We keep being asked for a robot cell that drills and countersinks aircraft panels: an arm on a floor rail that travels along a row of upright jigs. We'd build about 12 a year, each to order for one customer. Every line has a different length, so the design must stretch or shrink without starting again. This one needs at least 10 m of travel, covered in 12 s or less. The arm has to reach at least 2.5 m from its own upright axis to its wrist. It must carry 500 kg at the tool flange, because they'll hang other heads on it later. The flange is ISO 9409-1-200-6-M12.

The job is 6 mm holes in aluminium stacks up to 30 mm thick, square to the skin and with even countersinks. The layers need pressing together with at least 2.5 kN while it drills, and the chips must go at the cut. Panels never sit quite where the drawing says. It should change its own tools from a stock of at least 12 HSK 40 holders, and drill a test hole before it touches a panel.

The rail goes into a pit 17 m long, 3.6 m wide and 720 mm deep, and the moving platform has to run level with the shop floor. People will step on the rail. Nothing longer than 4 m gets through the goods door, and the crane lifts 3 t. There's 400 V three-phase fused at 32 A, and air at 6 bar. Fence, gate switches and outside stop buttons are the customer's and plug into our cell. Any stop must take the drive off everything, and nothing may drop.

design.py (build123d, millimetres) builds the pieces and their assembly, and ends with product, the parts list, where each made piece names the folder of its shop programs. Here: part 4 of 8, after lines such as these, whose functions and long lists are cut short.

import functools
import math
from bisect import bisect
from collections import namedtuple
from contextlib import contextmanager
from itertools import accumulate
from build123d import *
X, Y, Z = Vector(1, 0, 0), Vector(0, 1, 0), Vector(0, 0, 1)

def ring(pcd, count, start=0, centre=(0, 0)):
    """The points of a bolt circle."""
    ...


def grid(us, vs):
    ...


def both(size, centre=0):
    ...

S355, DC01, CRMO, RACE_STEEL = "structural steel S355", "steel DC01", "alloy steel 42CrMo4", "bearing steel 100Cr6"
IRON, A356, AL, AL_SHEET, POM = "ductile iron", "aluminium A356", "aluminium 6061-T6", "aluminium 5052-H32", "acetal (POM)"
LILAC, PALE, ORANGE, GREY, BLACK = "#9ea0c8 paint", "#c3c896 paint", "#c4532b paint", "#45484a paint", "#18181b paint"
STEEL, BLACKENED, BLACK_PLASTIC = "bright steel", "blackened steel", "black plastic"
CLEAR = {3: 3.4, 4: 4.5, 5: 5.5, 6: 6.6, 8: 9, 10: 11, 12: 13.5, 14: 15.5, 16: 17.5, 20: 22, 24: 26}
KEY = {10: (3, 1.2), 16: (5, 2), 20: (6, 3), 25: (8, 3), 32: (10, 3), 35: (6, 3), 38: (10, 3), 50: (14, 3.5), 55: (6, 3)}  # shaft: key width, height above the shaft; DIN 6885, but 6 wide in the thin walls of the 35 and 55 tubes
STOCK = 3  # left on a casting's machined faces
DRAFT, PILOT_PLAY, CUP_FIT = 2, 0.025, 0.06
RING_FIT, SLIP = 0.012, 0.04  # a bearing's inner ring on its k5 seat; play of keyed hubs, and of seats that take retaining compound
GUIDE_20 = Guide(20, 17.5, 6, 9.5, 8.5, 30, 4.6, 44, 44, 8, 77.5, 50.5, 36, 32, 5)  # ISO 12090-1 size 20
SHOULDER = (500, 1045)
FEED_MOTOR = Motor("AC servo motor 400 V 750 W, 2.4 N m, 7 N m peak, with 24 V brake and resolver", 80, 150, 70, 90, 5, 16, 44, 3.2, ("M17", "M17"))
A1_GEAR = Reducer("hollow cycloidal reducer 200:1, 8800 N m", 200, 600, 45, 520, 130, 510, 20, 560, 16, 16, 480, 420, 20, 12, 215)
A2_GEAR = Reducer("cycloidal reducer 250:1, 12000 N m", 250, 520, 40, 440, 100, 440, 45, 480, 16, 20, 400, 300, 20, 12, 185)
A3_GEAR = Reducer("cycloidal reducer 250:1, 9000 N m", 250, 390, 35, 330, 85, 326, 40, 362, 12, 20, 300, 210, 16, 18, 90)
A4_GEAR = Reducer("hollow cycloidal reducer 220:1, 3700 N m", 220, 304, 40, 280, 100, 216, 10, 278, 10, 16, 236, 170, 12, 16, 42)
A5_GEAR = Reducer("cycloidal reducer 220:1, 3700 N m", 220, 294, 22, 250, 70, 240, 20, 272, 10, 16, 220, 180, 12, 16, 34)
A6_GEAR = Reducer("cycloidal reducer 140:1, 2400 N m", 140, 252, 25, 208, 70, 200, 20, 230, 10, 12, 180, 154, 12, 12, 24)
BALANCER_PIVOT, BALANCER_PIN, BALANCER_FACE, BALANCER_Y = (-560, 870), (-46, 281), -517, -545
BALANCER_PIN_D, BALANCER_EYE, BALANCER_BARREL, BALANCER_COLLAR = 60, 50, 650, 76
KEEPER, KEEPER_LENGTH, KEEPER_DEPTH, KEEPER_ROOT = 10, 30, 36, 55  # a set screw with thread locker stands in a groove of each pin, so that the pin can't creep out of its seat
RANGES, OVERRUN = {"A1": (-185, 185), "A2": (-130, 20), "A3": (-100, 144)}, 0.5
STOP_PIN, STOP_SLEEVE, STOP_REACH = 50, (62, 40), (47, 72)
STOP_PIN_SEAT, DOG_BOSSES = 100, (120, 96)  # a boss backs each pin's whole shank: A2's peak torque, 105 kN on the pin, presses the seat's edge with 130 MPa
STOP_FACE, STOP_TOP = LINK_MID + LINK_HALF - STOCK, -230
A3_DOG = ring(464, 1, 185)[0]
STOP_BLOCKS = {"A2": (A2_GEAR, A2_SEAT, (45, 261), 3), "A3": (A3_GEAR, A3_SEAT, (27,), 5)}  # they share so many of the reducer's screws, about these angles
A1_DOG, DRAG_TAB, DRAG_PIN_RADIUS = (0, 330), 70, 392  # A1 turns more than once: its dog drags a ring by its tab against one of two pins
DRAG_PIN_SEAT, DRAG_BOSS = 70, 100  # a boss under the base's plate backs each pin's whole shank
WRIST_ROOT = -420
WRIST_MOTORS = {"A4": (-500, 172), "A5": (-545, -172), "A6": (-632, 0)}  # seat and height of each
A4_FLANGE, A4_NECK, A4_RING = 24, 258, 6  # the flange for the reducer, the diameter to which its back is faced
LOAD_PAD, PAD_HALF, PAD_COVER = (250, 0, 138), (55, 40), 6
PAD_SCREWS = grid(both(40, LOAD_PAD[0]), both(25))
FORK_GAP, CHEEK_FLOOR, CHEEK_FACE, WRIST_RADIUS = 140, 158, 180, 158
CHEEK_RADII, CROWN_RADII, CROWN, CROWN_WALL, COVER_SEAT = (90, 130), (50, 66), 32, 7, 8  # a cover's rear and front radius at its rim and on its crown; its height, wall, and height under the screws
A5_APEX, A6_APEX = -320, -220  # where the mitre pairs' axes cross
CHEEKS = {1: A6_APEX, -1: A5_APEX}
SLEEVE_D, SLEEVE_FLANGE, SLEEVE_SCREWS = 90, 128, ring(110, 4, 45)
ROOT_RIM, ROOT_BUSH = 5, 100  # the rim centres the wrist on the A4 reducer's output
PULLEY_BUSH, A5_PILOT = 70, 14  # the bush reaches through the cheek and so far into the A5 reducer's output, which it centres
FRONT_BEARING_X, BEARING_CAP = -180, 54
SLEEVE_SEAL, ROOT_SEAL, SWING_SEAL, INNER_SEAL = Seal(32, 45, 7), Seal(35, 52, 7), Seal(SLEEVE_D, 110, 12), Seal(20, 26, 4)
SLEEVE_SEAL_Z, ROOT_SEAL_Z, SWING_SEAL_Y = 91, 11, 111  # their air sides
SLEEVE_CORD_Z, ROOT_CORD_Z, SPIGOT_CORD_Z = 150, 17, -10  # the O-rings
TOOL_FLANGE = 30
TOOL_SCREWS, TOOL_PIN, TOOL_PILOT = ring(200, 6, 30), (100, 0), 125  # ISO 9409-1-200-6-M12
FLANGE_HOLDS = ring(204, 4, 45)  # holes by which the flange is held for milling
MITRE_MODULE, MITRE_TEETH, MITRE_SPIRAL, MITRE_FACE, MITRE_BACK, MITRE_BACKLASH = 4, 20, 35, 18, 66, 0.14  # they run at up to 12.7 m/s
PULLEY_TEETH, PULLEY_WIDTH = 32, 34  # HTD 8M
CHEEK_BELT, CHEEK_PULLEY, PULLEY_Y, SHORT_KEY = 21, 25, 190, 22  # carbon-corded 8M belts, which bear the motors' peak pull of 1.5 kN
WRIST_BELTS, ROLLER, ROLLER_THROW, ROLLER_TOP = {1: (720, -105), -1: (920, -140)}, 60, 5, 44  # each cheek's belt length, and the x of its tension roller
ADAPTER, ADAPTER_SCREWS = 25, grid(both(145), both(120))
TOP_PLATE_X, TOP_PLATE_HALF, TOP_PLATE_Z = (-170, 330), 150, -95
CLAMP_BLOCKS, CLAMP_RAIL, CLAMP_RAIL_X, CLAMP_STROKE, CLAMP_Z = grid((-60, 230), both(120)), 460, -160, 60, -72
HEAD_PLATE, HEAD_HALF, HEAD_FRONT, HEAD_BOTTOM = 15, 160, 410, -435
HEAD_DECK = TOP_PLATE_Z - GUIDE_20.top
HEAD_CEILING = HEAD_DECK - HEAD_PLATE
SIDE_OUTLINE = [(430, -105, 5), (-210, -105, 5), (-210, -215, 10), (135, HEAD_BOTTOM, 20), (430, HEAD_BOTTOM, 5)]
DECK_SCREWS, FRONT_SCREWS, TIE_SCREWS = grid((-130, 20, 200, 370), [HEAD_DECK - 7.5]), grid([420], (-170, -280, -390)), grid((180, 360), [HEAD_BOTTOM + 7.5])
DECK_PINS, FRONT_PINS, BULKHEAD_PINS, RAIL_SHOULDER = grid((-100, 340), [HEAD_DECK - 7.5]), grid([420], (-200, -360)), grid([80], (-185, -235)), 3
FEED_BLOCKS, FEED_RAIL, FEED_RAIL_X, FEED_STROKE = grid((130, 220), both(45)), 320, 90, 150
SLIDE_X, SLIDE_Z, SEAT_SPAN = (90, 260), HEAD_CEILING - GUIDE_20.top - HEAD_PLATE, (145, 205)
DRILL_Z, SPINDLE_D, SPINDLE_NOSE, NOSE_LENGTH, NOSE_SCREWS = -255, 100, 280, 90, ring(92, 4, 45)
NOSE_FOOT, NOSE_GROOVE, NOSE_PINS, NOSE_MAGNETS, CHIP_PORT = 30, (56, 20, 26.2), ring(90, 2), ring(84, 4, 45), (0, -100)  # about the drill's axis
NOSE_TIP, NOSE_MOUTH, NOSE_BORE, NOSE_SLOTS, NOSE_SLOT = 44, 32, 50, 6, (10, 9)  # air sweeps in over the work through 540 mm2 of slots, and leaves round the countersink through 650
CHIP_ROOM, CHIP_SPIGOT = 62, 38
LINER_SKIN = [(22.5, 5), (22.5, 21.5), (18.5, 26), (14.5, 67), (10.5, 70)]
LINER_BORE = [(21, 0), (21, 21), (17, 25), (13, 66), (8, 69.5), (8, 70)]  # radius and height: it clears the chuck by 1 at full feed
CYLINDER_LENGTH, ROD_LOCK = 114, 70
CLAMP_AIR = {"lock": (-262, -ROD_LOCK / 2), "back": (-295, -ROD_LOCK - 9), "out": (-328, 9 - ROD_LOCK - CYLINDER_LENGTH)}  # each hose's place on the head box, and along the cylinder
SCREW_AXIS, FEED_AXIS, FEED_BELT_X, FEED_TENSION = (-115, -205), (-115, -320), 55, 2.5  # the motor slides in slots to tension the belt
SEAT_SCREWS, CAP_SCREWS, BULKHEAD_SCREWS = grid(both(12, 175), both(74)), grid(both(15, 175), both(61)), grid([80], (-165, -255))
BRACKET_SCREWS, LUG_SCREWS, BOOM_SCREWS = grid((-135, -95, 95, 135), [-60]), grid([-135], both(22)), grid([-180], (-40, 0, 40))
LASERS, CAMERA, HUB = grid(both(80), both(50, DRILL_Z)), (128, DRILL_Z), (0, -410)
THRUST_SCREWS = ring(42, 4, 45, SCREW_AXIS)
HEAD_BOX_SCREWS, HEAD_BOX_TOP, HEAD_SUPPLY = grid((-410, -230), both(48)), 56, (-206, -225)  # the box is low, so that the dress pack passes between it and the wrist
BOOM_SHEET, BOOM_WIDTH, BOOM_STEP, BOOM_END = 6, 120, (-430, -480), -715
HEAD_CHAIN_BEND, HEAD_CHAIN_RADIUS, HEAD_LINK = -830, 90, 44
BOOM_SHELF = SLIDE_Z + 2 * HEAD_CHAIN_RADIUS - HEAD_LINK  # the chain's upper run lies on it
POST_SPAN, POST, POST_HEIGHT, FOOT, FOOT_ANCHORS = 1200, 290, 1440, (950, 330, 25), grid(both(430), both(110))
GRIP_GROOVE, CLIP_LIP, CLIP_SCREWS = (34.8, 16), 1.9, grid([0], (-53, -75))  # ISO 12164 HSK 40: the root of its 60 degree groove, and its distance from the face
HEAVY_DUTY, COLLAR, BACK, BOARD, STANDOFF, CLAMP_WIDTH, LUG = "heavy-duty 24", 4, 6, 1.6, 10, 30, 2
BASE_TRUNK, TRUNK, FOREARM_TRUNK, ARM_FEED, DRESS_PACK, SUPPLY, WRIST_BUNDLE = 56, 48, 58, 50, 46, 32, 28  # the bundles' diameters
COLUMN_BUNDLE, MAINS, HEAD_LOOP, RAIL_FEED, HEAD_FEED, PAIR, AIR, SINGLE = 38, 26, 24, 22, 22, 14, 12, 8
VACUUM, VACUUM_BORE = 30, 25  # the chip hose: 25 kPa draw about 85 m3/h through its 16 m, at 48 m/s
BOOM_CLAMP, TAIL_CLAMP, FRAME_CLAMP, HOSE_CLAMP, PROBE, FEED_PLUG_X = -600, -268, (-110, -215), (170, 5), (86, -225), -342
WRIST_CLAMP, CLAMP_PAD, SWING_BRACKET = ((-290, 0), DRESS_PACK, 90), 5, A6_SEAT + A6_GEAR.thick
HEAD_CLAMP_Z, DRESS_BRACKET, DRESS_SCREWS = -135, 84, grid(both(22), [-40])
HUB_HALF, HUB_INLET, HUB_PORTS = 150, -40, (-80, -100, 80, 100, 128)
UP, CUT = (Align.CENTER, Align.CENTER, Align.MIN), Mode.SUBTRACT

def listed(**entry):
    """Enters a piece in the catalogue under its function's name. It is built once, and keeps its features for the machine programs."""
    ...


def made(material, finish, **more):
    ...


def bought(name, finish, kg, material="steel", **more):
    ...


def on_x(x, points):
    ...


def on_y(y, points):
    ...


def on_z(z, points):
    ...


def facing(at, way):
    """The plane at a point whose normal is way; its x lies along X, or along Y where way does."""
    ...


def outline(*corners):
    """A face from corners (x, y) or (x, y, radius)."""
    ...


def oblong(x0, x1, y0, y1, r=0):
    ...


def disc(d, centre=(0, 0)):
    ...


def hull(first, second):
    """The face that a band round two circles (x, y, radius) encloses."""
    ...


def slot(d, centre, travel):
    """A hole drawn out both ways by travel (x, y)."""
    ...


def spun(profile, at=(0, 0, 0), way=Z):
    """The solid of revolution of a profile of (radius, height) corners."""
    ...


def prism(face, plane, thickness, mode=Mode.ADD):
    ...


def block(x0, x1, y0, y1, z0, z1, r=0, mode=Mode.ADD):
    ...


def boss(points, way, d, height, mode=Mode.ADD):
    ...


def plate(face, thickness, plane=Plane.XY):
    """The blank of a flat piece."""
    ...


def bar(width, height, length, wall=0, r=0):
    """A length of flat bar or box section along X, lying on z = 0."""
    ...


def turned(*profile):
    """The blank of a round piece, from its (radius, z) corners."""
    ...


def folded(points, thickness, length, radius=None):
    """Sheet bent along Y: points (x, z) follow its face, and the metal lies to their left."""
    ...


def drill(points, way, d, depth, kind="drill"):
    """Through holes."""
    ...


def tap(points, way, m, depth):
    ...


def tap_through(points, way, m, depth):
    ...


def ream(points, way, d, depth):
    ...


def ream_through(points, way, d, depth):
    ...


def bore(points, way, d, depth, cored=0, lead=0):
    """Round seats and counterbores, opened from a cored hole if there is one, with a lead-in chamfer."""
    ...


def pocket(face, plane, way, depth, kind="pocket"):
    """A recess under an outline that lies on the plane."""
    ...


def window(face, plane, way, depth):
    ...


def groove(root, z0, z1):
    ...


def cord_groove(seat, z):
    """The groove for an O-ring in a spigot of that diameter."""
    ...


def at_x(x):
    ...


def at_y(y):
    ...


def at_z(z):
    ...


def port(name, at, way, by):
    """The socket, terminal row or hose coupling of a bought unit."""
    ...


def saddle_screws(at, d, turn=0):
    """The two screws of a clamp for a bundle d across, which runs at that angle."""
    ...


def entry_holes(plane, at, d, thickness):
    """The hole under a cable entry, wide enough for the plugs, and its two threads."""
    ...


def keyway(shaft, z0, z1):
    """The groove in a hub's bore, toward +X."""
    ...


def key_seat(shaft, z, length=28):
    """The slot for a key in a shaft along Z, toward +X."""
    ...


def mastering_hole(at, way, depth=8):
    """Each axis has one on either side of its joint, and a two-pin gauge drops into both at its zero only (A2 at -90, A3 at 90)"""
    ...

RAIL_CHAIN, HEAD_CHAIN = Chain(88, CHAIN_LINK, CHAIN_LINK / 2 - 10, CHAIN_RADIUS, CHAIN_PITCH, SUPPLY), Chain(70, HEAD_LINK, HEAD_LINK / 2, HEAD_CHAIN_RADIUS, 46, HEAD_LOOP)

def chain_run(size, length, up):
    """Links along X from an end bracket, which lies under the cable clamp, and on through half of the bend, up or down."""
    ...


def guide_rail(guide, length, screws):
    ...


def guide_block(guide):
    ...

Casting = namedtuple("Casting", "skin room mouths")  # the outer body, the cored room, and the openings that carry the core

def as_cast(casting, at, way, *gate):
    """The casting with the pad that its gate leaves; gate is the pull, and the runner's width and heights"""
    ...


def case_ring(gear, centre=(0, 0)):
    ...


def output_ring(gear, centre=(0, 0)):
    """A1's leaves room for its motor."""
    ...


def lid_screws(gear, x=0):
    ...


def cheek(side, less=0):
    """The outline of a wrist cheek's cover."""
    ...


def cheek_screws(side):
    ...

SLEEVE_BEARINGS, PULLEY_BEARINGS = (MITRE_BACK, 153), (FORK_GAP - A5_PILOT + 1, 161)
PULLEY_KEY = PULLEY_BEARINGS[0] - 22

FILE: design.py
@made(CRMO, STEEL)
def make_pulley_shaft():
    """It carries the driven A5 pulley in two bearings of its own, and passes only torque to the reducer."""
    start, low, high, end = PULLEY_BEARINGS[0] - 40, PULLEY_BEARINGS[0] + 15, PULLEY_BEARINGS[1], PULLEY_Y + CHEEK_PULLEY / 2
    with BuildPart() as shaft:
        turned((0, start), (11.5, start), (12.5, start + 1), (12.5, low), (15.5, low), (15.5, high), (12.5, high), (12.5, end - 1), (11.5, end), (0, end))
        key_seat(25, PULLEY_KEY)
        key_seat(25, PULLEY_Y - 1, SHORT_KEY)
    return shaft.part


@made(CRMO, BLACKENED)
def make_bearing_sleeve():
    start, low, high, top, r = MITRE_BACK + 1, SLEEVE_BEARINGS[0] + 15, SLEEVE_BEARINGS[1], CHEEK_FLOOR + 10, SLEEVE_D / 2 - 0.005
    seat, seal = (52 + SLIP) / 2, SLEEVE_SEAL.outside / 2
    with BuildPart() as sleeve:
        turned((26.5, start), (r - 2, start), (r, start + 5), (r, CHEEK_FLOOR), (SLEEVE_FLANGE / 2, CHEEK_FLOOR), (SLEEVE_FLANGE / 2, top - 1), (SLEEVE_FLANGE / 2 - 1, top), (26.5, top), (seat, top - 0.5),
               (seat, high), (seal - 2, high), (seal - 2, SLEEVE_SEAL_Z), (seal, SLEEVE_SEAL_Z), (seal, low + 1.5), (seal + 0.5, low), (seat, low), (seat, start + 0.5))
        cord_groove(SLEEVE_D, SLEEVE_CORD_Z)
        drill(on_z(top, SLEEVE_SCREWS), Z, CLEAR[8], 10)
    return sleeve.part


@made(CRMO, BLACKENED)
def make_pulley_bush():
    """At the motor's peak torque the belt loads its outer bearing with 3.6 kN, under half of the static rating."""
    (start, high), top, r, seat = PULLEY_BEARINGS, CHEEK_FLOOR + 10, PULLEY_BUSH / 2 - 0.005, (52 + SLIP) / 2
    low, end = start + 15, high + 15
    with BuildPart() as bush:
        turned((26.5, start), (r - 1, start), (r, start + 1), (r, CHEEK_FLOOR), (SLEEVE_FLANGE / 2, CHEEK_FLOOR), (SLEEVE_FLANGE / 2, top - 1), (SLEEVE_FLANGE / 2 - 1, top), (38, top), (33, end),
               (26.5, end), (seat, end - 0.5), (seat, high), (23, high), (23, low), (seat, low), (seat, start + 0.5))
        drill(on_z(top, SLEEVE_SCREWS), Z, CLEAR[8], 10)
    return bush.part


@made(CRMO, BLACKENED)
def make_root_bush():
    """It carries the middle shaft's bearing and seal; z from the wrist's root."""
    front, r, seat, seal = A5_APEX - MITRE_BACK - WRIST_ROOT, ROOT_BUSH / 2 - 0.01, (62 + SLIP) / 2, ROOT_SEAL.outside / 2
    with BuildPart() as bush:
        turned((seal - 3, 0), (55.8, 0), (55.8, 6), (r, 6), (r, front - 2), (r - 1, front - 1), (31.5, front - 1), (seat, front - 1.5), (seat, front - 14),
               (seal + 0.5, front - 14), (seal, front - 15.5), (seal, ROOT_SEAL_Z), (seal - 3, ROOT_SEAL_Z))
        cord_groove(ROOT_BUSH, ROOT_CORD_Z)
    return bush.part


@made(CRMO, BLACKENED)
def make_bearing_cap():
    """It carries the inner shaft's front bearing and shuts the oil room there; retaining compound holds and seals it."""
    r = BEARING_CAP / 2
    with BuildPart() as cap:
        turned((0, 0), (r - 0.5, 0), (r, 0.5), (r, 15.5), (12, 24.5), (0, 24.5))
        bore([(0, 0, 0)], -Z, 47 + SLIP, 14, lead=0.5)
        bore([(0, 0, 14)], -Z, 36, 4)
        bore([(0, 0, 18)], -Z, 16, 4)
    return cap.part


@made(CRMO, BLACKENED)
def make_tool_flange():
    gear, top = A6_GEAR, TOOL_FLANGE
    with BuildPart() as flange:
        pilot, spigot = TOOL_PILOT / 2, gear.output / 2
        turned((spigot + 0.5, -4), (119, -4), (120, -3), (120, 8), (124, 8), (125, 9), (125, top - 1), (124, top), (pilot + 1, top), (pilot, top - 1), (pilot, top - 8), (20, top - 8), (20, 0), (spigot, 0), (spigot, -3.5))
        drill(on_z(top, FLANGE_HOLDS), Z, CLEAR[6], top + 4)
        bore(on_z(top, output_ring(gear)), Z, 20, 13)
        drill(on_z(top - 13, output_ring(gear)), Z, CLEAR[gear.out_screw], top - 13)
        tap(on_z(top, TOOL_SCREWS), Z, 12, 21)
        ream(on_z(top, [TOOL_PIN]), Z, 12, 14)
        mastering_hole((125, 0, 18), X)
    return flange.part


def pulley(pitch, teeth, width, shaft, flanged=True):
    """Drawn to the root of its teeth"""
    r, half = pitch * teeth / (2 * math.pi) - 0.25 * pitch, width / 2
    rim = [(r + 0.7 * pitch, half), (r + 0.7 * pitch, half - 1.5), (r, half - 1.5)] if flanged else [(r - 1, half), (r, half - 1.5)]
    with BuildPart() as wheel:
        turned((shaft / 2, -half), *((x, -z) for x, z in rim), *rim[::-1], (shaft / 2, half))
        keyway(shaft, -half, half)
        tap_through([(0, r, 0)], Y, 6 if pitch > 5 else 4, r - shaft / 2 + 1)
    return wheel.part


def wrap(*circles):
    """The face inside a band that runs anticlockwise round circles (x, y, radius); one of negative radius presses on its back."""
    spans = []
    for a, b in zip(circles, circles[1:] + circles[:1]):
        run = Vector(*b[:2]) - Vector(*a[:2])
        lean = (a[2] - b[2]) / run.length
        out = run.normalized() * lean - Z.cross(run.normalized()) * math.sqrt(1 - lean ** 2)
        spans.append((Vector(*a[:2]) + out * a[2], Vector(*b[:2]) + out * b[2]))
    return Face(Wire([edge for (start, end), after in zip(spans, spans[1:] + spans[:1]) for edge in (Edge.make_line(start, end), Edge.make_tangent_arc(end, end - start, after[0]))]))


def wrist_belt_face(side, height, off=0):
    """What lies within a line so far off the pitch line, with the roller at that height."""
    r = 8 * PULLEY_TEETH / (2 * math.pi) + off
    return wrap((0, 0, r), (-CHEEKS[side], 0, r), (WRIST_BELTS[side][1] - CHEEKS[side], height, off - 2 - ROLLER / 2))


@functools.cache
def roller_height(side):
    """Where the roller has taken up the belt's length."""
    return bisect(range(600), -WRIST_BELTS[side][0], key=lambda tenths: -wrist_belt_face(side, tenths / 10).outer_wire().length) / 10


def roller_screw(side):
    return WRIST_BELTS[side][1] - ROLLER_THROW, side * CHEEK_FLOOR, -side * roller_height(side)


def wrist_belt(side):
    with BuildPart() as band:
        for off, mode in ((2, Mode.ADD), (-2, CUT)):
            prism(wrist_belt_face(side, roller_height(side), off), at_z(-CHEEK_BELT / 2), CHEEK_BELT, mode)
    return band.part


TENSIONER = "eccentric belt tension roller 60 x 24, sealed, 10 mm throw"


def roller_journal(play):
    return [(17 + play, 20), (17 + play, 27 - play), (20 + play, 27 - play), (20 + play, 37 + play), (17 + play, 37 + play), (17 + play, ROLLER_TOP)]


@bought(TENSIONER, STEEL, 0.3)
def make_roller_hub():
    with BuildPart() as hub:
        boss([(0, 0, 0)], Z, 36, 19)
        add(spun([(0, 15), (17, 15), *roller_journal(0)[1:], (0, ROLLER_TOP)], (ROLLER_THROW, 0, 0)))
        bore([(0, 0, ROLLER_TOP)], Z, 17, 10)
        drill([(0, 0, ROLLER_TOP)], Z, 10.5, ROLLER_TOP)
        prism(outline(*ring(7, 6, 30, (15, 0))), at_z(ROLLER_TOP - 8), 8, CUT)  # for the key that turns it
    return hub.part


@bought(TENSIONER, STEEL, 0.35)
def make_tension_roller():
    with BuildPart() as roller:
        turned(*roller_journal(0.03), (ROLLER / 2 - 1, ROLLER_TOP), (ROLLER / 2, ROLLER_TOP - 1), (ROLLER / 2, 21), (ROLLER / 2 - 1, 20))
    return roller.part


def belt(pitch, teeth, width, span):
    r = pitch * teeth / (2 * math.pi)
    with BuildPart() as band:
        prism(hull((0, 0, r + 0.25 * pitch), (span, 0, r + 0.25 * pitch)), at_z(-width / 2), width)
        prism(hull((0, 0, r - 0.25 * pitch), (span, 0, r - 0.25 * pitch)), at_z(-width / 2), width, CUT)
    return band.part


@bought("steel bellows coupling 32 to 20, keyed, 80 N m", STEEL, 1.1)
def make_shaft_coupling():
    with BuildPart() as coupling:
        turned((16, 0), (29, 0), (29, 30), (24, 30), (24, 48), (29, 48), (29, 77), (10, 77), (10, 40), (16, 40))
        keyway(32, 0, 40)
        keyway(20, 40, 77)
        tap_through([(0, 29, 15)], Y, 6, 14)
        tap_through([(0, 29, 62)], Y, 6, 20)
    return coupling.part


def parallel_key(shaft, length=28):
    half = KEY[shaft][0] / 2
    with BuildPart() as key:
        prism(oblong(*both(half), *both(length / 2), half), at_x(-half), half + KEY[shaft][1])
    return key.part


@bought("parallel key DIN 6885 A 6 x 6 x 28", STEEL, 0.008)
def make_key():
    return parallel_key(20)


@bought("parallel key DIN 6885 A 8 x 7 x 28", STEEL, 0.012)
def make_wide_key():
    return parallel_key(25)


@bought(f"parallel key DIN 6885 A 8 x 7 x {SHORT_KEY}", STEEL, 0.01)
def make_short_key():
    return parallel_key(25, SHORT_KEY)


def bearing_ring(inside, outside, width):
    with BuildPart() as race:
        turned((inside / 2 + 0.3, 0), (outside / 2 - 0.3, 0), (outside / 2, 0.3), (outside / 2, width - 0.3), (outside / 2 - 0.3, width), (inside / 2 + 0.3, width), (inside / 2, width - 0.3), (inside / 2, 0.3))
    return race.part


def dowel(d, length):
    with BuildPart() as pin:
        turned((0, 0), (d / 2 - 0.6, 0), (d / 2, 2), (d / 2, length - 2), (d / 2 - 0.6, length), (0, length))
    return pin.part


@bought("hardened washer 8.4 x 18 x 3", BLACKENED, 0.005)
def make_motor_washer():
    return bearing_ring(8.4, 18, 3)


@bought("timing pulley 8M, 32 teeth, 21 mm belt, bore 25 with keyway", BLACKENED, 0.8)
def make_wrist_pulley():
    return pulley(8, PULLEY_TEETH, CHEEK_PULLEY, 25)


@bought("timing pulley HTD 8M, 32 teeth, 30 mm belt, no flanges, bore 32 with keyway", BLACKENED, 1.0)
def make_motor_pulley():
    return pulley(8, PULLEY_TEETH, PULLEY_WIDTH, 32, flanged=False)


@bought("timing pulley HTD 8M, 32 teeth, 30 mm belt, finished to order: bore 35 H7, keyway 6 JS9", BLACKENED, 0.95)
def make_middle_pulley():
    return pulley(8, PULLEY_TEETH, PULLEY_WIDTH, 35)


@bought("timing pulley HTD 8M, 32 teeth, 30 mm belt, finished to order: bore 55 H7, keyway 6 JS9", BLACKENED, 0.6)
def make_outer_pulley():
    return pulley(8, PULLEY_TEETH, PULLEY_WIDTH, 55)


@bought("timing pulley HTD 5M, 24 teeth, 15 mm belt, no flanges, bore 16 with keyway", "aluminium", 0.05, "aluminium")
def make_feed_pulley():
    return pulley(5, 24, 20, 16, flanged=False)


@bought("timing pulley HTD 5M, 24 teeth, 15 mm belt, bore 10 with keyway", "aluminium", 0.05, "aluminium")
def make_screw_pulley():
    return pulley(5, 24, 20, 10)


@bought("timing belt HTD 8M, 30 wide, endless, 600 long", "black rubber", 0.1, "rubber", flexible=True)
def make_rear_belt():
    return belt(8, PULLEY_TEETH, 30, WRIST_MOTORS["A4"][1])


@bought("timing belt 8M with carbon cords, 21 wide, endless, 920 long", "black rubber", 0.1, "rubber", flexible=True)
def make_a5_belt():
    return wrist_belt(-1)


@bought("timing belt 8M with carbon cords, 21 wide, endless, 720 long", "black rubber", 0.08, "rubber", flexible=True)
def make_a6_belt():
    return wrist_belt(1)


@bought("timing belt HTD 5M, 15 wide, endless, 350 long", "black rubber", 0.02, "rubber", flexible=True)
def make_feed_belt():
    return belt(5, 24, 15, SCREW_AXIS[1] - FEED_AXIS[1])


@bought("ball bearing 6205-2RS", STEEL, 0.045)
def make_sleeve_bearing_inner():
    return bearing_ring(25 - RING_FIT, 33.6, 15)


@bought("ball bearing 6205-2RS", STEEL, 0.085)
def make_sleeve_bearing_outer():
    return bearing_ring(33.7, 52, 15)


@bought("ball bearing 6011-2RS", STEEL, 0.136)
def make_rear_bearing_inner():
    return bearing_ring(55 - RING_FIT, 68, 18)


@bought("ball bearing 6011-2RS", STEEL, 0.254)
def make_rear_bearing_outer():
    return bearing_ring(68.1, 90, 18)


@bought("ball bearing 6007-2RS", STEEL, 0.056)
def make_root_bearing_inner():
    return bearing_ring(35 - RING_FIT, 45, 14)


@bought("ball bearing 6007-2RS", STEEL, 0.104)
def make_root_bearing_outer():
    return bearing_ring(45.1, 62, 14)


@bought("ball bearing 6204-2RS", STEEL, 0.038)
def make_front_bearing_inner():
    return bearing_ring(20 - RING_FIT, 29, 14)


@bought("ball bearing 6204-2RS", STEEL, 0.072)
def make_front_bearing_outer():
    return bearing_ring(29.1, 47, 14)


@bought("ball bearing 6018-2RS", STEEL, 0.402)
def make_swing_bearing_inner():
    return bearing_ring(90 - RING_FIT, 108, 24)


@bought("ball bearing 6018-2RS", STEEL, 0.747)
def make_swing_bearing_outer():
    return bearing_ring(108.1, 140, 24)


@bought("double-row angular ball bearing 3201-2RS", STEEL, 0.021)
def make_thrust_bearing_inner():
    return bearing_ring(12 - RING_FIT / 2, 19, 16)


@bought("double-row angular ball bearing 3201-2RS", STEEL, 0.039)
def make_thrust_bearing_outer():
    return bearing_ring(19.1, 32, 16)


@bought("ball bearing 6000-2RS", STEEL, 0.007)
def make_tail_bearing_inner():
    return bearing_ring(10 - RING_FIT / 2, 15.2, 8)


@bought("ball bearing 6000-2RS", STEEL, 0.013)
def make_tail_bearing_outer():
    return bearing_ring(15.3, 26, 8)


@bought("needle bearing HK3520", STEEL, 0.045)
def make_large_needle_bearing():
    return bearing_ring(35.06, 42, 20)


@bought("sealed needle bearing HK2020-2RS", STEEL, 0.028)
def make_small_needle_bearing():
    return bearing_ring(20.06, 26, 20)


@bought("ISO2338 20x40", STEEL, 0.1)
def make_dowel_pin():
    return dowel(20, 40)


@bought("ISO2338 12x24", STEEL, 0.02)
def make_flange_pin():
    return dowel(12, 24)


@bought("ISO2338 6x24", STEEL, 0.005)
def make_frame_pin():
    return dowel(6, 24)


# ---------------------------------------------------------------- arm covers and balancer

def link_lid(gear):
    with BuildPart() as lid:
        plate(disc(gear.output + 26), 8)
        drill(on_z(8, lid_screws(gear)), Z, CLEAR[6], 8)
        entry_holes(at_z(8), (0, 0), TRUNK, 8)
    return lid.part


@made(AL_SHEET, ORANGE)
def make_shoulder_lid():
    return link_lid(A2_GEAR)


@made(AL_SHEET, ORANGE)
def make_elbow_lid():
    return link_lid(A3_GEAR)


@made(AL_SHEET, GREY)
def make_pad_cover():
    """It guards the forearm's pad for supplementary loads."""
    with BuildPart() as cover:
        plate(oblong(*both(PAD_HALF[0] - 5, LOAD_PAD[0]), *both(PAD_HALF[1] - 5), 10), PAD_COVER)
        drill(on_z(PAD_COVER, PAD_SCREWS), Z, CLEAR[6], PAD_COVER)
    return cover.part


def thrust_ring(gear, thickness):
    """It spreads the pull of a reducer's output screws over the cast aluminium."""
    with BuildPart() as washer:
        plate(disc(gear.out_pcd + 2 * gear.out_screw + 2), thickness)
        drill([(0, 0, thickness)], Z, gear.out_pcd - 2 * gear.out_screw - 8, thickness)
        drill(on_z(thickness, output_ring(gear)), Z, CLEAR[gear.out_screw], thickness)
    return washer.part


@made(S355, BLACKENED)
def make_a2_thrust_ring():
    return thrust_ring(A2_GEAR, 8)


@made(S355, BLACKENED)
def make_a3_thrust_ring():
    return thrust_ring(A3_GEAR, 8)


@made(S355, BLACKENED)
def make_a4_thrust_ring():
    """One of two halves, which go on round the forearm's neck and spread each screw's 48 kN to 120 MPa."""
    gear, r = A4_GEAR, A4_GEAR.flange / 2
    with BuildPart() as half:
        plate(((disc(gear.flange) - disc(A4_NECK + 1)) & oblong(*both(r), 0.5, r + 1)).faces()[0], A4_RING)
        drill(on_z(A4_RING, case_ring(gear)[:gear.case_count // 2]), Z, CLEAR[gear.case_screw], A4_RING)
    return half.part


@made(S355, BLACKENED)
def make_a5_thrust_ring():
    return thrust_ring(A5_GEAR, 6)


def stop_pin(reach, seat=STOP_PIN_SEAT):
    r, tight = STOP_PIN / 2, STOP_PIN / 2 + 0.035
    with BuildPart() as pin:
        turned((0, -seat), (tight - 1, -seat), (tight, 3 - seat), (tight, 0), (r + 4, 0), (r + 4, 3), (r, 3), (r, reach - 1), (r - 1, reach), (0, reach))
    return pin.part


@made(CRMO, BLACKENED)
def make_stop_pin():
    return stop_pin(STOP_REACH[0])


@made(CRMO, BLACKENED)
def make_long_stop_pin():
    return stop_pin(STOP_REACH[1])


@made(CRMO, BLACKENED)
def make_drag_pin():
    return stop_pin(STOP_REACH[1], DRAG_PIN_SEAT)


@bought("polyurethane buffer sleeve 62 x 50 x 40, 92 Shore A", "black rubber", 0.05, "TPU")
def make_stop_sleeve():
    return bearing_ring(STOP_PIN + 0.1, *STOP_SLEEVE)


def stop_screws(axis, middle=0):
    gear, seat, places, count = STOP_BLOCKS[axis]
    return [ring(gear.case_pcd, 1, middle + (k - count // 2) * 360 / gear.case_count)[0] for k in range(count)]


def stop_block(axis, dog, way):
    """A sector on a reducer's flange. The link arm's dog, which turns that way with the axis, meets one flank at each end of its travel."""
    gear, seat, places, count = STOP_BLOCKS[axis]
    radius = math.hypot(*dog)
    first, last = sorted(math.degrees(math.atan2(dog[1], dog[0])) + way * end for end in RANGES[axis])
    clear = OVERRUN + math.degrees(math.asin(STOP_SLEEVE[0] / 2 / radius))
    low, high = (last + clear - places[-1]) % 360 - 360, (first - clear - places[0]) % 360
    corners = ((100, low, 0), (radius + 25, low, 5), (radius + 18, low + 14, 20), (radius + 18, high - 14, 20), (radius + 25, high, 5), (100, high, 0))
    with BuildPart() as sector:
        plate((outline(*((*ring(2 * r, 1, turn)[0], edge) for r, turn, edge in corners)) - disc(gear.body + 4)).faces()[0], seat - gear.thick - STOP_TOP)
        drill(on_z(seat - gear.thick - STOP_TOP, stop_screws(axis)), Z, CLEAR[gear.case_screw], seat - gear.thick - STOP_TOP)
    return sector.part


@made(S355, BLACKENED)
def make_a2_stop():
    return stop_block("A2", BALANCER_PIN, -1)


@made(S355, BLACKENED)
def make_a3_stop():
    return stop_block("A3", A3_DOG, 1)


@made(S355, BLACKENED)
def make_drag_ring():
    with BuildPart() as drag:
        plate((disc(A1_GEAR.body + 70) + oblong(*both(DRAG_TAB / 2), -DRAG_PIN_RADIUS - 20, 0, 5)).faces()[0], 25)
        drill([(0, 0, 25)], Z, A1_GEAR.body + 0.6, 25)
    return drag.part


@functools.cache
def cover_casting(side):
    def level(z, share, less=0):
        """The outline that share of the way from the rim to the crown."""
        rear, front = (rim + (crown - rim) * share - less for rim, crown in zip(CHEEK_RADII, CROWN_RADII))
        return (at_z(z) * hull((CHEEKS[side], 0, rear), (0, 0, front))).outer_wire()
    turns, ceiling = [math.radians(turn) for turn in range(6, 79, 12)], CROWN - CROWN_WALL
    share = lambda curve, turn: (curve(turn) - curve(turns[0])) / (curve(turns[-1]) - curve(turns[0]))
    with BuildPart() as skin:
        add(Solid.make_loft([level((CROWN + STOCK) * share(math.sin, turn) - STOCK, share(math.cos, turn)) for turn in turns]))
        if side < 0:
            extrude(at_z(CROWN - 1) * oblong(*both(44, WRIST_CLAMP[0][0]), *both(18), 8), CLAMP_PAD + 1, taper=5)
    with BuildPart() as room:
        add(Solid.make_loft([level(-STOCK, 0, 19), level(12, 0.15, 19), level(ceiling, 0.62, 13)], True))
    return Casting(skin.part, room.part, [Solid.extrude_taper(-(at_z(-STOCK) * cheek(side, 10)), -Z * 25, DRAFT)])


def wrist_cover(side):
    with BuildPart() as cover:
        as_cast(cover_casting(side), (CHEEKS[side] - CHEEK_RADII[0] - 1, 0, -STOCK), -X, Z, 24, 12, 0)
        pocket(cheek(side, -12), at_z(-STOCK), -Z, STOCK)
        bore(on_z(CROWN, cheek_screws(side)), Z, 12, CROWN - COVER_SEAT)
        drill(on_z(0, cheek_screws(side)), -Z, CLEAR[6], COVER_SEAT)
        if side < 0:
            tap_through(on_z(CROWN + CLAMP_PAD, saddle_screws(*WRIST_CLAMP)), Z, 6, CROWN_WALL + CLAMP_PAD)
    return cover.part


@made(A356, ORANGE)
def make_left_wrist_cover():
    return wrist_cover(1)


@made(A356, ORANGE)
def make_right_wrist_cover():
    return wrist_cover(-1)


def balancer_span(angle):
    """From the balancer's pivot to its pin, with A2 at that angle."""
    pin = Vector(*BALANCER_PIN).rotate(Axis.Z, -angle) + Vector(*SHOULDER)
    return pin - Vector(*BALANCER_PIVOT)


BALANCER = "hydropneumatic counterbalance cylinder 80/45 x 430 with two gas accumulators, 4.3 l of gas, 125 bar closed and 190 bar at full stroke, rated 300 bar"
BALANCER_CLOSED, BALANCER_STROKE, PISTON_HOME = 780, 430, 110
ACCUMULATORS = grid([92], both(62))


@bought(BALANCER, GREY, 70)
def make_balancer_barrel():
    with BuildPart() as barrel:
        add(spun([(0, 45), (24, 45), (24, 80), (58, 98), (58, BALANCER_BARREL - 10), (36, BALANCER_BARREL), (0, BALANCER_BARREL)], way=X))
        boss([(0, 0, -BALANCER_EYE / 2)], Z, 116, BALANCER_EYE)
        for y, z in ACCUMULATORS:
            for x in (190, 470):
                prism(hull((0, 0, 62), (y, z, 30)), at_x(x), 30)
            with BuildLine() as pipe:
                FilletPolyline((560, y, z), (690, y, z), (690, 0.35 * y, 0.35 * z), (630, 0.35 * y, 0.35 * z), radius=25)
            sweep(facing((560, y, z), X) * disc(22), pipe.wire())
            add(spun([(0, 20), (12, 20), (12, 50), (48, 60, 25), (48, 565, 30), (0, 565)], (0, y, z), X))
        boss(on_x(85, ACCUMULATORS), X, 78, 450, CUT)
        boss([(PISTON_HOME, 0, 0)], X, 80.1, BALANCER_STROKE + 50, CUT)
        boss([(PISTON_HOME, 0, 0)], X, 45.1, BALANCER_BARREL, CUT)
        drill([(0, 0, BALANCER_EYE / 2)], Z, BALANCER_PIN_D, BALANCER_EYE)
    return barrel.part


@bought(BALANCER, "chrome", 13)
def make_balancer_rod():
    piston = PISTON_HOME - BALANCER_CLOSED
    with BuildPart() as rod:
        add(spun([(0, piston), (40, piston), (40, piston + 50), (22.5, piston + 50), (22.5, -35), (0, -35)], way=X))
        boss([(0, 0, -BALANCER_EYE / 2)], Z, 100, BALANCER_EYE)
        drill([(0, 0, BALANCER_EYE / 2)], Z, BALANCER_PIN_D, BALANCER_EYE)
    return rod.part


PIN_COLLAR = BALANCER_FACE - BALANCER_Y - BALANCER_EYE / 2 - 0.1
PIN_END = PIN_COLLAR + BALANCER_EYE + 0.2


@made(CRMO, STEEL)
def make_balancer_pin():
    tight, easy = BALANCER_PIN_D / 2 + 0.04, BALANCER_PIN_D / 2 - 0.03
    with BuildPart() as pin:
        turned((0, -68), (tight - 1, -68), (tight, -65), (tight, 0), (BALANCER_COLLAR / 2, 0), (BALANCER_COLLAR / 2, PIN_COLLAR), (easy, PIN_COLLAR), (easy, PIN_END - 1), (easy - 1, PIN_END), (0, PIN_END))
        groove(KEEPER_ROOT, *both(KEEPER / 2 + 0.5, -KEEPER_DEPTH))
        tap([(0, 0, PIN_END)], Z, 12, 24)
    return pin.part


@made(S355, "zinc steel")
def make_pin_washer():
    with BuildPart() as washer:
        plate(disc(BALANCER_COLLAR), 6)
        drill([(0, 0, 6)], Z, CLEAR[12], 6)
    return washer.part


# ---------------------------------------------------------------- drilling head

def rail_screws(length):
    count = (length - 14) // 60
    return [length / 2 + 60 * (k - count / 2) for k in range(count + 1)]


def block_screws(centres):
    return [(x + u, y + v) for x, y in centres for u, v in grid(both(GUIDE_20.along / 2), both(GUIDE_20.across / 2))]


def sensor_screws(at, apart=14):
    return [(at[0], z) for z in both(apart, at[1])]


@made(AL, BLACK)
def make_head_adapter():
    with BuildPart() as adapter:
        plate(oblong(*both(165), *both(140), 20), ADAPTER, at_z(-ADAPTER))
        bore([(0, 0, 0)], Z, TOOL_PILOT, 8, lead=1)
        ream(on_z(0, [TOOL_PIN]), Z, 12, 12)
        bore(on_z(-ADAPTER, TOOL_SCREWS), -Z, 20, 13)
        drill(on_z(0, TOOL_SCREWS + ADAPTER_SCREWS), Z, CLEAR[12], ADAPTER)
    return adapter.part


@made(CRMO, BLACKENED)
def make_pilot_ring():
    r = TOOL_PILOT / 2 - 0.02
    with BuildPart() as pilot:
        turned((54, 0), (r - 1, 0), (r - 0.02, 1), (r - 0.02, 8), (r, 8), (r, 14.8), (r - 1, 15.8), (51, 15.8), (51, 6), (54, 6))
    return pilot.part


@made(AL, LILAC)
def make_head_top_plate():
    with BuildPart() as top:
        plate(oblong(*TOP_PLATE_X, *both(TOP_PLATE_HALF), 4), -ADAPTER - TOP_PLATE_Z, at_z(TOP_PLATE_Z))
        pocket(oblong(TOP_PLATE_X[0] - 12, TOP_PLATE_X[1] + 12, *both(75), 11), at_z(TOP_PLATE_Z), -Z, 50)
        tap(on_z(-ADAPTER, ADAPTER_SCREWS), Z, 12, 28)
        bore(on_z(-ADAPTER, block_screws(CLAMP_BLOCKS)), Z, 10, 40)
        drill(on_z(TOP_PLATE_Z, block_screws(CLAMP_BLOCKS)), -Z, CLEAR[5], 30)
        tap(on_x(TOP_PLATE_X[0], BRACKET_SCREWS), -X, 8, 18)
        tap(on_y(-TOP_PLATE_HALF, DRESS_SCREWS), -Y, 8, 18)
    return top.part


@made(AL, BLACK)
def make_cylinder_bracket():
    front = TOP_PLATE_X[0]
    with BuildPart() as bracket:
        plate(oblong(*both(TOP_PLATE_HALF), -122, -BOOM_SHEET, 4), 20, at_x(front - 20))
        drill(on_x(front, BRACKET_SCREWS), X, CLEAR[8], 20)
        drill([(front, 0, CLAMP_Z)], X, 24, 20)
        tap_through(on_x(front, grid(both(36), both(36, CLAMP_Z))), X, 8, 20)
        tap(on_z(-BOOM_SHEET, BOOM_SCREWS), Z, 8, 18)
    return bracket.part

@made(S355, BLACK)
def make_head_boom():
    """It carries the head box, and steps down behind it to a shelf for the energy chain."""
    across = lambda points: [(x, y + BOOM_WIDTH / 2) for x, y in points]
    with BuildPart() as boom:
        folded([(TOP_PLATE_X[0] + 2, 0), (BOOM_STEP[0], 0), (BOOM_STEP[1], BOOM_SHELF), (BOOM_END, BOOM_SHELF)], BOOM_SHEET, BOOM_WIDTH, 12)
        drill(on_z(0, across(BOOM_SCREWS)), Z, CLEAR[8], BOOM_SHEET)
        tap_through(on_z(0, across(HEAD_BOX_SCREWS)) + on_z(BOOM_SHELF, across(saddle_screws((BOOM_CLAMP, 0), HEAD_LOOP))), Z, 6, BOOM_SHEET)
    return boom.part


SMALL_CHAIN = "energy chain 56 x 27 inside, radius 90, 1.1 m, with end brackets"


@bought(SMALL_CHAIN, BLACK_PLASTIC, 0.35, "PA6")
def make_head_chain():
    return chain_run(HEAD_CHAIN, BOOM_CLAMP - HEAD_CHAIN_BEND, -1)


@bought(SMALL_CHAIN, BLACK_PLASTIC, 0.65, "PA6")
def make_head_chain_moving_end():
    return chain_run(HEAD_CHAIN, TAIL_CLAMP - HEAD_CHAIN_BEND, -1)


CYLINDER = "compact air cylinder 80 x 60, inside thread M12, 3016 N at 6 bar, with a spring-applied rod lock that air releases and that holds 5000 N both ways"


@bought(CYLINDER, BLACK, 3.4, "aluminium")
def make_clamp_cylinder():
    length, screws = ROD_LOCK + CYLINDER_LENGTH, grid(both(36), both(36))
    with BuildPart() as cylinder:  # z = 0 is the front face of its lock
        block(*both(47.75), *both(47.75), -length, -ROD_LOCK, 8)
        block(*both(46), *both(46), -ROD_LOCK, 0, 8)
        boss([(0, 0, 17 - length)], Z, 80.1, CLAMP_STROKE + 20, CUT)
        drill([(0, 0, 0)], Z, 20.1, ROD_LOCK + 20)
        drill(on_z(0, screws), Z, 8.5, length)
        bore(on_z(-length, screws), -Z, 14, ROD_LOCK)
        for name, (x, z) in CLAMP_AIR.items():
            port(name, (-46 if name == "lock" else -47.75, 0, z), -X, "fitting")
    return cylinder.part


@bought(CYLINDER, "stainless steel", 0.6)
def make_clamp_rod():
    piston = 17 - ROD_LOCK - CYLINDER_LENGTH
    with BuildPart() as rod:
        turned((0, piston), (40, piston), (40, piston + 20), (10, piston + 20), (10, 40), (0, 40))
        tap([(0, 0, 40)], Z, 12, 20)
    return rod.part


@made(AL, "aluminium")
def make_rod_lug():
    with BuildPart() as lug:
        plate(outline((-35, HEAD_DECK + RAIL_SHOULDER), (35, HEAD_DECK + RAIL_SHOULDER), (35, CLAMP_Z + 20, 15), (-35, CLAMP_Z + 20, 15)), 30, at_x(-150))
        drill([(-120, 0, CLAMP_Z)], X, CLEAR[12], 30)
        tap(on_z(HEAD_DECK + RAIL_SHOULDER, LUG_SCREWS), -Z, 10, 23)
    return lug.part


def edge_taps(points, pins=()):
    for side in (1, -1):
        tap(on_y(side * HEAD_HALF, points), Y * side, 6, 14)
        if pins:
            ream(on_y(side * HEAD_HALF, pins), Y * side, 6, 10)


@made(AL, BLACK)
def make_head_deck():
    with BuildPart() as deck:
        plate(oblong(-165, HEAD_FRONT, *both(HEAD_HALF)), HEAD_PLATE + 2 * RAIL_SHOULDER, at_z(HEAD_CEILING - RAIL_SHOULDER))
        for z, way, blocks in ((HEAD_DECK, Z, CLAMP_BLOCKS), (HEAD_CEILING, -Z, FEED_BLOCKS)):
            for side in (1, -1):
                span = sorted((side * (blocks[1][1] - GUIDE_20.width / 2), side * (HEAD_HALF + 12)))
                pocket(oblong(-177, HEAD_FRONT + 12, *span, 11), at_z(z + way.Z * RAIL_SHOULDER), way, RAIL_SHOULDER)
        tap_through(on_z(HEAD_DECK, grid([CLAMP_RAIL_X + x for x in rail_screws(CLAMP_RAIL)], both(CLAMP_BLOCKS[1][1]))), Z, 5, HEAD_PLATE)
        tap_through(on_z(HEAD_CEILING, grid([FEED_RAIL_X + x for x in rail_screws(FEED_RAIL)], both(FEED_BLOCKS[1][1]))), -Z, 5, HEAD_PLATE + RAIL_SHOULDER)
        drill(on_z(HEAD_DECK + RAIL_SHOULDER, LUG_SCREWS), Z, CLEAR[10], HEAD_PLATE + 2 * RAIL_SHOULDER)
        edge_taps(DECK_SCREWS, DECK_PINS)
    return deck.part


@made(AL, LILAC)
def make_head_side():
    with BuildPart() as side:
        plate(outline(*SIDE_OUTLINE), HEAD_PLATE, Plane.XZ)
        window(oblong(275, 385, -322, -278, 22), at_y(-HEAD_PLATE), -Y, HEAD_PLATE)
        drill(on_y(-HEAD_PLATE, DECK_SCREWS + FRONT_SCREWS + TIE_SCREWS), -Y, CLEAR[6], HEAD_PLATE)
        drill(on_y(-HEAD_PLATE, BULKHEAD_SCREWS), -Y, CLEAR[8], HEAD_PLATE)
        tap_through(on_y(-HEAD_PLATE, saddle_screws(FRAME_CLAMP, PAIR)), -Y, 6, HEAD_PLATE)
        ream_through(on_y(-HEAD_PLATE, DECK_PINS + FRONT_PINS + BULKHEAD_PINS), -Y, 6, HEAD_PLATE)
    return side.part


@made(AL, LILAC)
def make_head_tie():
    with BuildPart() as tie:
        plate(oblong(150, HEAD_FRONT, *both(HEAD_HALF)), HEAD_PLATE, at_z(HEAD_BOTTOM))
        edge_taps(TIE_SCREWS)
        drill(on_z(HEAD_BOTTOM + HEAD_PLATE, saddle_screws(HOSE_CLAMP, VACUUM)), Z, CLEAR[6], HEAD_PLATE)
    return tie.part


@made(AL, BLACK)
def make_pressure_plate():
    face = HEAD_FRONT + 20
    with BuildPart() as front:
        plate(oblong(*both(HEAD_HALF), HEAD_BOTTOM, HEAD_DECK), 20, at_x(HEAD_FRONT))
        about = lambda points: on_x(face, [(y, DRILL_Z + z) for y, z in points])
        bore(about([(0, 0)]), X, 52, 20, lead=1)
        bore(about([CHIP_PORT]), X, CHIP_SPIGOT, 20, lead=0.5)
        bore(about(NOSE_MAGNETS), X, 20 + SLIP, 6, lead=0.3)
        ream_through(about(NOSE_PINS), X, 6, 20)
        bore([(face, *SCREW_AXIS)], X, 26 + SLIP, 20, lead=0.5)
        tap_through(on_x(face, [p for at in (*LASERS, CAMERA) for p in sensor_screws(at)] + grid(both(HUB_HALF - 8), [HUB[1]])), X, 4, 20)
        edge_taps(FRONT_SCREWS, FRONT_PINS)
        drill([(face, HUB_INLET, HUB[1] + 5)], X, 20, 20)
    return front.part


@made(CRMO, STEEL)
def make_nose():
    tip, r, mouth = NOSE_LENGTH - NOSE_FOOT, NOSE_TIP / 2, NOSE_MOUTH / 2
    with BuildPart() as nose:
        turned((NOSE_BORE / 2, -5), (34, -5), (34.98, -4), (34.98, 0), (54, 0), (54, 12), (34, 12), (34, 32), (r, tip - 12), (r, tip - 1), (r - 1, tip), (mouth, tip), (mouth, tip - 8), (NOSE_BORE / 2, 30))
        groove(*NOSE_GROOVE)  # for the magazine's fork
        for turn in range(0, 180, 360 // NOSE_SLOTS):
            pocket(Rot(0, 0, turn) * oblong(*both(r + 8), *both(NOSE_SLOT[0] / 2), NOSE_SLOT[0] / 2), at_z(tip), Z, NOSE_SLOT[1])
        drill(on_z(12, NOSE_SCREWS), Z, CLEAR[6], 12)
    return nose.part


@made(AL, "aluminium")
def make_nose_liner():
    """It shuts the chip room off from the spindle without touching the tool: its mouth leaks 170 mm2 round the drill, and 50 round the countersink."""
    r = (CHIP_ROOM - SLIP) / 2
    with BuildPart() as liner:
        turned((r, 0), (r, 4.5), (r - 0.5, 5), *LINER_SKIN, *LINER_BORE[::-1])
    return liner.part


@made(S355, BLACKENED)
def make_nose_foot():
    """It sits on two pins, held by magnets, and leads the chips from the nose down to the port in the pressure plate."""
    with BuildPart() as foot:
        plate(hull((0, 0, 54), (*CHIP_PORT, 27)), NOSE_FOOT)
        bore([(0, 0, NOSE_FOOT)], Z, CHIP_ROOM, NOSE_FOOT)
        bore([(0, 0, NOSE_FOOT)], Z, 70, 5, CHIP_ROOM, 0.5)
        pocket(oblong(*both(17), CHIP_PORT[1] - 17, 0, 16), Plane.XY, -Z, 23)
        drill(on_z(0, NOSE_PINS), -Z, 6.1, NOSE_FOOT)
        tap(on_z(NOSE_FOOT, NOSE_SCREWS), Z, 6, 16)
    return foot.part


@bought("neodymium pot magnet 20 x 6, 140 N", "zinc steel", 0.015)
def make_nose_magnet():
    with BuildPart() as magnet:
        turned((0, 0), (9.5, 0), (10, 0.5), (10, 6), (0, 6))
    return magnet.part


@bought("profile rail 20, 460 long", "ground steel", 1.0, "bearing steel")
def make_clamp_rail():
    return guide_rail(GUIDE_20, CLAMP_RAIL, rail_screws(CLAMP_RAIL))


@bought("profile rail 20, 320 long", "ground steel", 0.7, "bearing steel")
def make_feed_rail():
    return guide_rail(GUIDE_20, FEED_RAIL, rail_screws(FEED_RAIL))


@bought("profile rail carriage 20, standard, 17.8 kN", STEEL, 0.3, "bearing steel")
def make_head_block():
    return guide_block(GUIDE_20)


@made(AL, "aluminium")
def make_feed_slide():
    top = SLIDE_Z + HEAD_PLATE
    with BuildPart() as slide:
        plate(outline((SLIDE_X[0], -86), (SLIDE_X[1], -86, 4), (SLIDE_X[1], 86, 4), (SLIDE_X[0], 86, 4), (SLIDE_X[0], 35, 15), (-290, 35, 8), (-290, -35, 8), (SLIDE_X[0], -35, 15)), HEAD_PLATE, at_z(SLIDE_Z))
        bore(on_z(SLIDE_Z, block_screws(FEED_BLOCKS)), -Z, 10, 8)
        bore(on_z(top, SEAT_SCREWS), Z, 11, 7)
        drill(on_z(top, block_screws(FEED_BLOCKS)), Z, CLEAR[5], HEAD_PLATE)
        drill(on_z(top, SEAT_SCREWS), Z, CLEAR[6], HEAD_PLATE)
        tap_through(on_z(top, saddle_screws((TAIL_CLAMP, 0), HEAD_LOOP)), Z, 6, HEAD_PLATE)
    return slide.part


def saddle(face):
    """The outline less the spindle's circle."""
    return (face - disc(SPINDLE_D, (0, DRILL_Z))).faces()[0]


@made(AL, "aluminium")
def make_spindle_seat():
    split, front = DRILL_Z + 1, SEAT_SPAN[1]
    with BuildPart() as seat:
        plate(saddle(outline((-142, SLIDE_Z, 3), (-142, -228, 5), (-72, -228, 11), (-72, split), (100, split, 5), (100, SLIDE_Z, 5))), front - SEAT_SPAN[0], at_x(SEAT_SPAN[0]))
        bore([(front, *SCREW_AXIS)], X, 28, front - SEAT_SPAN[0], lead=0.5)
        tap(on_x(front, ring(38, 4, 45, SCREW_AXIS)), X, 5, 12)
        ream_through([(front, *PROBE)], X, 8, front - SEAT_SPAN[0])
        tap_through([(SEAT_SPAN[0] + 30, 100, PROBE[1])], Y, 4, 11)
        tap(on_z(SLIDE_Z, SEAT_SCREWS), Z, 6, 14)
        tap(on_z(split, CAP_SCREWS), -Z, 8, 20)
    return seat.part


@made(AL, "aluminium")
def make_spindle_cap():
    split = DRILL_Z - 1
    with BuildPart() as cap:
        plate(saddle(outline((72, split), (-72, split), (-72, split - 42, 2), (-50, split - 42, 11), (-26, split - 64, 20), (26, split - 64, 20), (50, split - 42, 11), (72, split - 42, 2))), SEAT_SPAN[1] - SEAT_SPAN[0], at_x(SEAT_SPAN[0]))
        drill(on_z(split, CAP_SCREWS), Z, CLEAR[8], 42)
    return cap.part


@made(AL, "aluminium")
def make_feed_bulkhead():
    front = SLIDE_X[0]
    with BuildPart() as bulkhead:
        plate(oblong(-HEAD_HALF, -70, -365, HEAD_CEILING), 20, at_x(front - 20))
        bore([(front, *SCREW_AXIS)], X, 32, 16, lead=0.5)
        tap(on_x(front, THRUST_SCREWS), X, 4, 10)
        drill([(front - 16, *SCREW_AXIS)], X, 25, 4)
        window(slot(FEED_MOTOR.spigot, FEED_AXIS, (0, FEED_TENSION)), at_x(front), X, 20)
        for at in ring(FEED_MOTOR.pcd, 4, 45, FEED_AXIS):
            window(slot(CLEAR[FEED_MOTOR.screw], at, (0, FEED_TENSION)), at_x(front), X, 20)
        tap(on_y(-HEAD_HALF, BULKHEAD_SCREWS), -Y, 8, 18)
        ream(on_y(-HEAD_HALF, BULKHEAD_PINS), -Y, 6, 10)
    return bulkhead.part


@made(S355, "zinc steel")
def make_thrust_cap():
    with BuildPart() as cap:
        plate(disc(56, SCREW_AXIS), 4, at_x(SLIDE_X[0]))
        drill([(SLIDE_X[0] + 4, *SCREW_AXIS)], X, 26, 4)
        drill(on_x(SLIDE_X[0] + 4, THRUST_SCREWS), X, CLEAR[4], 4)
    return cap.part


BALL_SCREW = "ball screw and nut 16 x 5, thread 320 long, 13.5 kN"


@bought(BALL_SCREW, STEEL, 0.52, "bearing steel", threads=[{"male": True, "d": 12, "pitch": 1, "from": [0, 0, 66], "to": [0, 0, 76]}])
def make_ball_screw():
    with BuildPart() as screw:
        turned((0, 45), (5, 45), (5, 66), (6, 66), (6, SLIDE_X[0]), (8, SLIDE_X[0]), (8, HEAD_FRONT), (5, HEAD_FRONT), (5, HEAD_FRONT + 10), (0, HEAD_FRONT + 10))
        pocket(oblong(*both(1.5), *both(8, FEED_BELT_X), 1.5), at_x(5), X, 1.8)
    return screw.part


@bought(BALL_SCREW, "grey steel", 0.22, "bearing steel")
def make_ball_nut():
    with BuildPart() as nut:
        turned((8.03, -40), (13.5, -40), (14, -39.5), (14, 0), (24, 0), (24, 10), (8.03, 10))
        for y in (-30, 20):
            block(-30, 30, y, y + 10, 0, 10, mode=CUT)
        drill(on_z(10, ring(38, 4, 45)), Z, CLEAR[5], 10)
    return nut.part


def hex_nut(m, across, height):
    with BuildPart() as nut:
        prism(outline(*ring(across / math.cos(math.pi / 6), 6)), Plane.XY, height)
        drill([(0, 0, height)], Z, m, height)
    return nut.part


@bought("parallel key DIN 6885 A 3 x 3 x 16", STEEL, 0.001)
def make_small_key():
    with BuildPart() as key:
        prism(oblong(*both(1.5), *both(8), 1.5), at_x(-1.8), 3)
    return key.part


@bought("self-locking slotted shaft nut GUK M12 x 1", "zinc steel", 0.012, threads=[{"male": False, "d": 12, "pitch": 1, "from": [0, 0, 0], "to": [0, 0, 7.6]}])
def make_lock_nut():
    with BuildPart() as nut:
        turned((6, 0), (9, 0), (10.5, 1), (10.5, 5.5), (9, 5.5), (9, 7.6), (6, 7.6))
        with PolarLocations(10.5, 4):
            Box(2.8, 3, 12, mode=CUT)
    return nut.part


@listed(bought="ISO10511 M4")
def make_panel_nut():
    with BuildPart() as nut:
        add(hex_nut(4, 7, 3.2))
        turned((2, 3.2), (3.3, 3.2), (2.8, 5), (2, 5))
    return nut.part


@listed(bought="ISO4032 M20")
def make_splice_nut():
    return hex_nut(20, 30, 18)


@listed(bought="ISO4032 M5")
def make_motor_nut():
    return hex_nut(5, 8, 4.7)


SPINDLE = "oil-cooled motor spindle 400 V 4 kW, 24000 rpm, 3 N m, HSK 40 with air release, sensors for tool clamped and released, and winding thermistor"


@bought(SPINDLE, "stainless steel", 9)
def make_spindle_body():
    with BuildPart() as housing:
        turned((0, 0), (48, 0), (SPINDLE_D / 2, 2), (SPINDLE_D / 2, SEAT_SPAN[0] - 8), (53, SEAT_SPAN[0] - 8), (53, SEAT_SPAN[0]), (SPINDLE_D / 2, SEAT_SPAN[0]), (SPINDLE_D / 2, SEAT_SPAN[1]),
               (53, SEAT_SPAN[1]), (53, 245), (42, 255), (25.05, 255), (25.05, 200.05), (30.05, 200.05), (30.05, 59.95), (0, 59.95))
        port("power", (0, -8, 0), -Z, "M23 4")
        port("signals", (0, -38, 0), -Z, "M12 8")
        for name, at in (("oil in", (-32, -8, 0)), ("oil out", (32, -8, 0)), ("air", (0, 28, 0))):
            port(name, at, -Z, "fitting")
    return housing.part


@bought(SPINDLE, STEEL, 3.5)
def make_spindle_rotor():
    with BuildPart() as rotor:  # ISO 12164 HSK 40 nose
        turned((0, 60), (30, 60), (30, 200), (25, 200), (25, SPINDLE_NOSE), (15, SPINDLE_NOSE), (14, SPINDLE_NOSE - 20), (14, SPINDLE_NOSE - 22), (0, SPINDLE_NOSE - 22))
    return rotor.part


@bought("HSK 40 shrink chuck with carbide drill and countersink 6", BLACKENED, 0.45)
def make_tool():
    with BuildPart() as tool:
        root, middle = GRIP_GROOVE
        turned((0, -20), (14, -20), (15, 0), (20, 0), (20, middle - 2.5), (root / 2, middle - 1), (root / 2, middle + 1), (20, middle + 2.5), (20, 20), (16, 20), (12, 65), (7, 65), (7, 95), (3, 98), (3, 143), (0, 145))
    return tool.part


def sensor(width, height, length, lens):
    with BuildPart() as case:
        block(*both(width / 2), *both(height / 2), 0, length, 3)
        boss([(0, 0, length)], Z, lens, 4)
        drill(on_z(length, sensor_screws((0, 0))), Z, CLEAR[4], length)
        port("lead", (0, -height / 2, 18), -Y, "mould")
    return case.part


@bought("laser distance sensor 24 V, 30 to 130 mm", BLACK_PLASTIC, 0.07, "ABS")
def make_laser_sensor():
    return sensor(22, 46, 40, 12)


@bought("smart camera 24 V with ring light", BLACK, 0.2, "aluminium")
def make_camera():
    return sensor(40, 44, 50, 18)


@bought("sensor hub 24 V, five ports, fieldbus", BLACK_PLASTIC, 0.3, "PA6")
def make_sensor_hub():
    with BuildPart() as hub:
        block(*both(HUB_HALF), *both(17), 0, 30, 4)
        drill(on_z(30, grid(both(HUB_HALF - 8), [0])), Z, CLEAR[4], 30)
        port("bus", (HUB_INLET, 5, 0), -Z, "M12 4")
        for k, x in enumerate(HUB_PORTS):
            port(f"sensor {k + 1}", (x, 17, 18), Y, "M8 4")
    return hub.part


@bought("field module: 400 V 750 W servo drive with safe torque off, 24 V valve terminal, sensor and thermistor inputs, and fieldbus junction", BLACK, 4.5, "aluminium")
def make_head_box():
    with BuildPart() as box:
        block(-420, -220, *both(110), 0, 4, 6)
        block(-400, -240, *both(88), 4, HEAD_BOX_TOP, 10)
        drill(on_z(4, HEAD_BOX_SCREWS), Z, CLEAR[6], 4)
        block(*both(40, HEAD_SUPPLY[0]), HEAD_SUPPLY[1] - 30, -70, 4, 36, 10)
        port("supply", (*HEAD_SUPPLY, 4), -Z, HEAVY_DUTY)
        port("spindle", (-400, 0, 30), -X, HEAVY_DUTY)
        port("signals", (-400, 64, 34), -X, "M17 12")
        for name, x, by in (("resolver", FEED_PLUG_X - 34, "M12 8"), ("feed", FEED_PLUG_X, "M17 6"), ("hub", FEED_PLUG_X + 34, "M12 4")):  # the motor has a 630 V power plug to itself, with a leading earth
            port(name, (x, -88, 42), -Y, by)
        for name, (x, z) in CLAMP_AIR.items():
            port(name, (x, -88, 16), -Y, "fitting")
    return box.part


# ---------------------------------------------------------------- tool magazine

@made(S355, LILAC)
def make_magazine_foot():
    with BuildPart() as foot:
        plate(oblong(*both(FOOT[0] / 2), *both(FOOT[1] / 2), 10), FOOT[2])
        drill(on_z(FOOT[2], FOOT_ANCHORS + [(0, 0)]), Z, 28, FOOT[2])
    return foot.part


@made(S355, LILAC)
def make_magazine_post():
    with BuildPart() as post:
        bar(POST, POST, POST_HEIGHT, 10, 40)
    return post.part


@listed(material=S355, finish=PALE, folder="magazine_post")
def make_near_post():
    return make_magazine_post()


@made(S355, LILAC)
def make_post_gusset():
    root = POST / 2
    with BuildPart() as gusset:
        plate(outline((root + 15, 0), (405, 0), (405, 25), (root + 20, 430), (root, 430), (root, 15)), 20, at_y(10))
    return gusset.part


@made(S355, LILAC)
def make_magazine_beam():
    with BuildPart() as beam:
        bar(200, 200, POST_SPAN - POST, 8, 20)
        drill([(100, 0, 0)], -Z, 6, 8)  # vent
    return beam.part


@made(S355, LILAC)
def make_magazine_cap():
    with BuildPart() as cap:
        plate(oblong(-250, 200, -170, POST_SPAN + 170, 10), 25)
    return cap.part
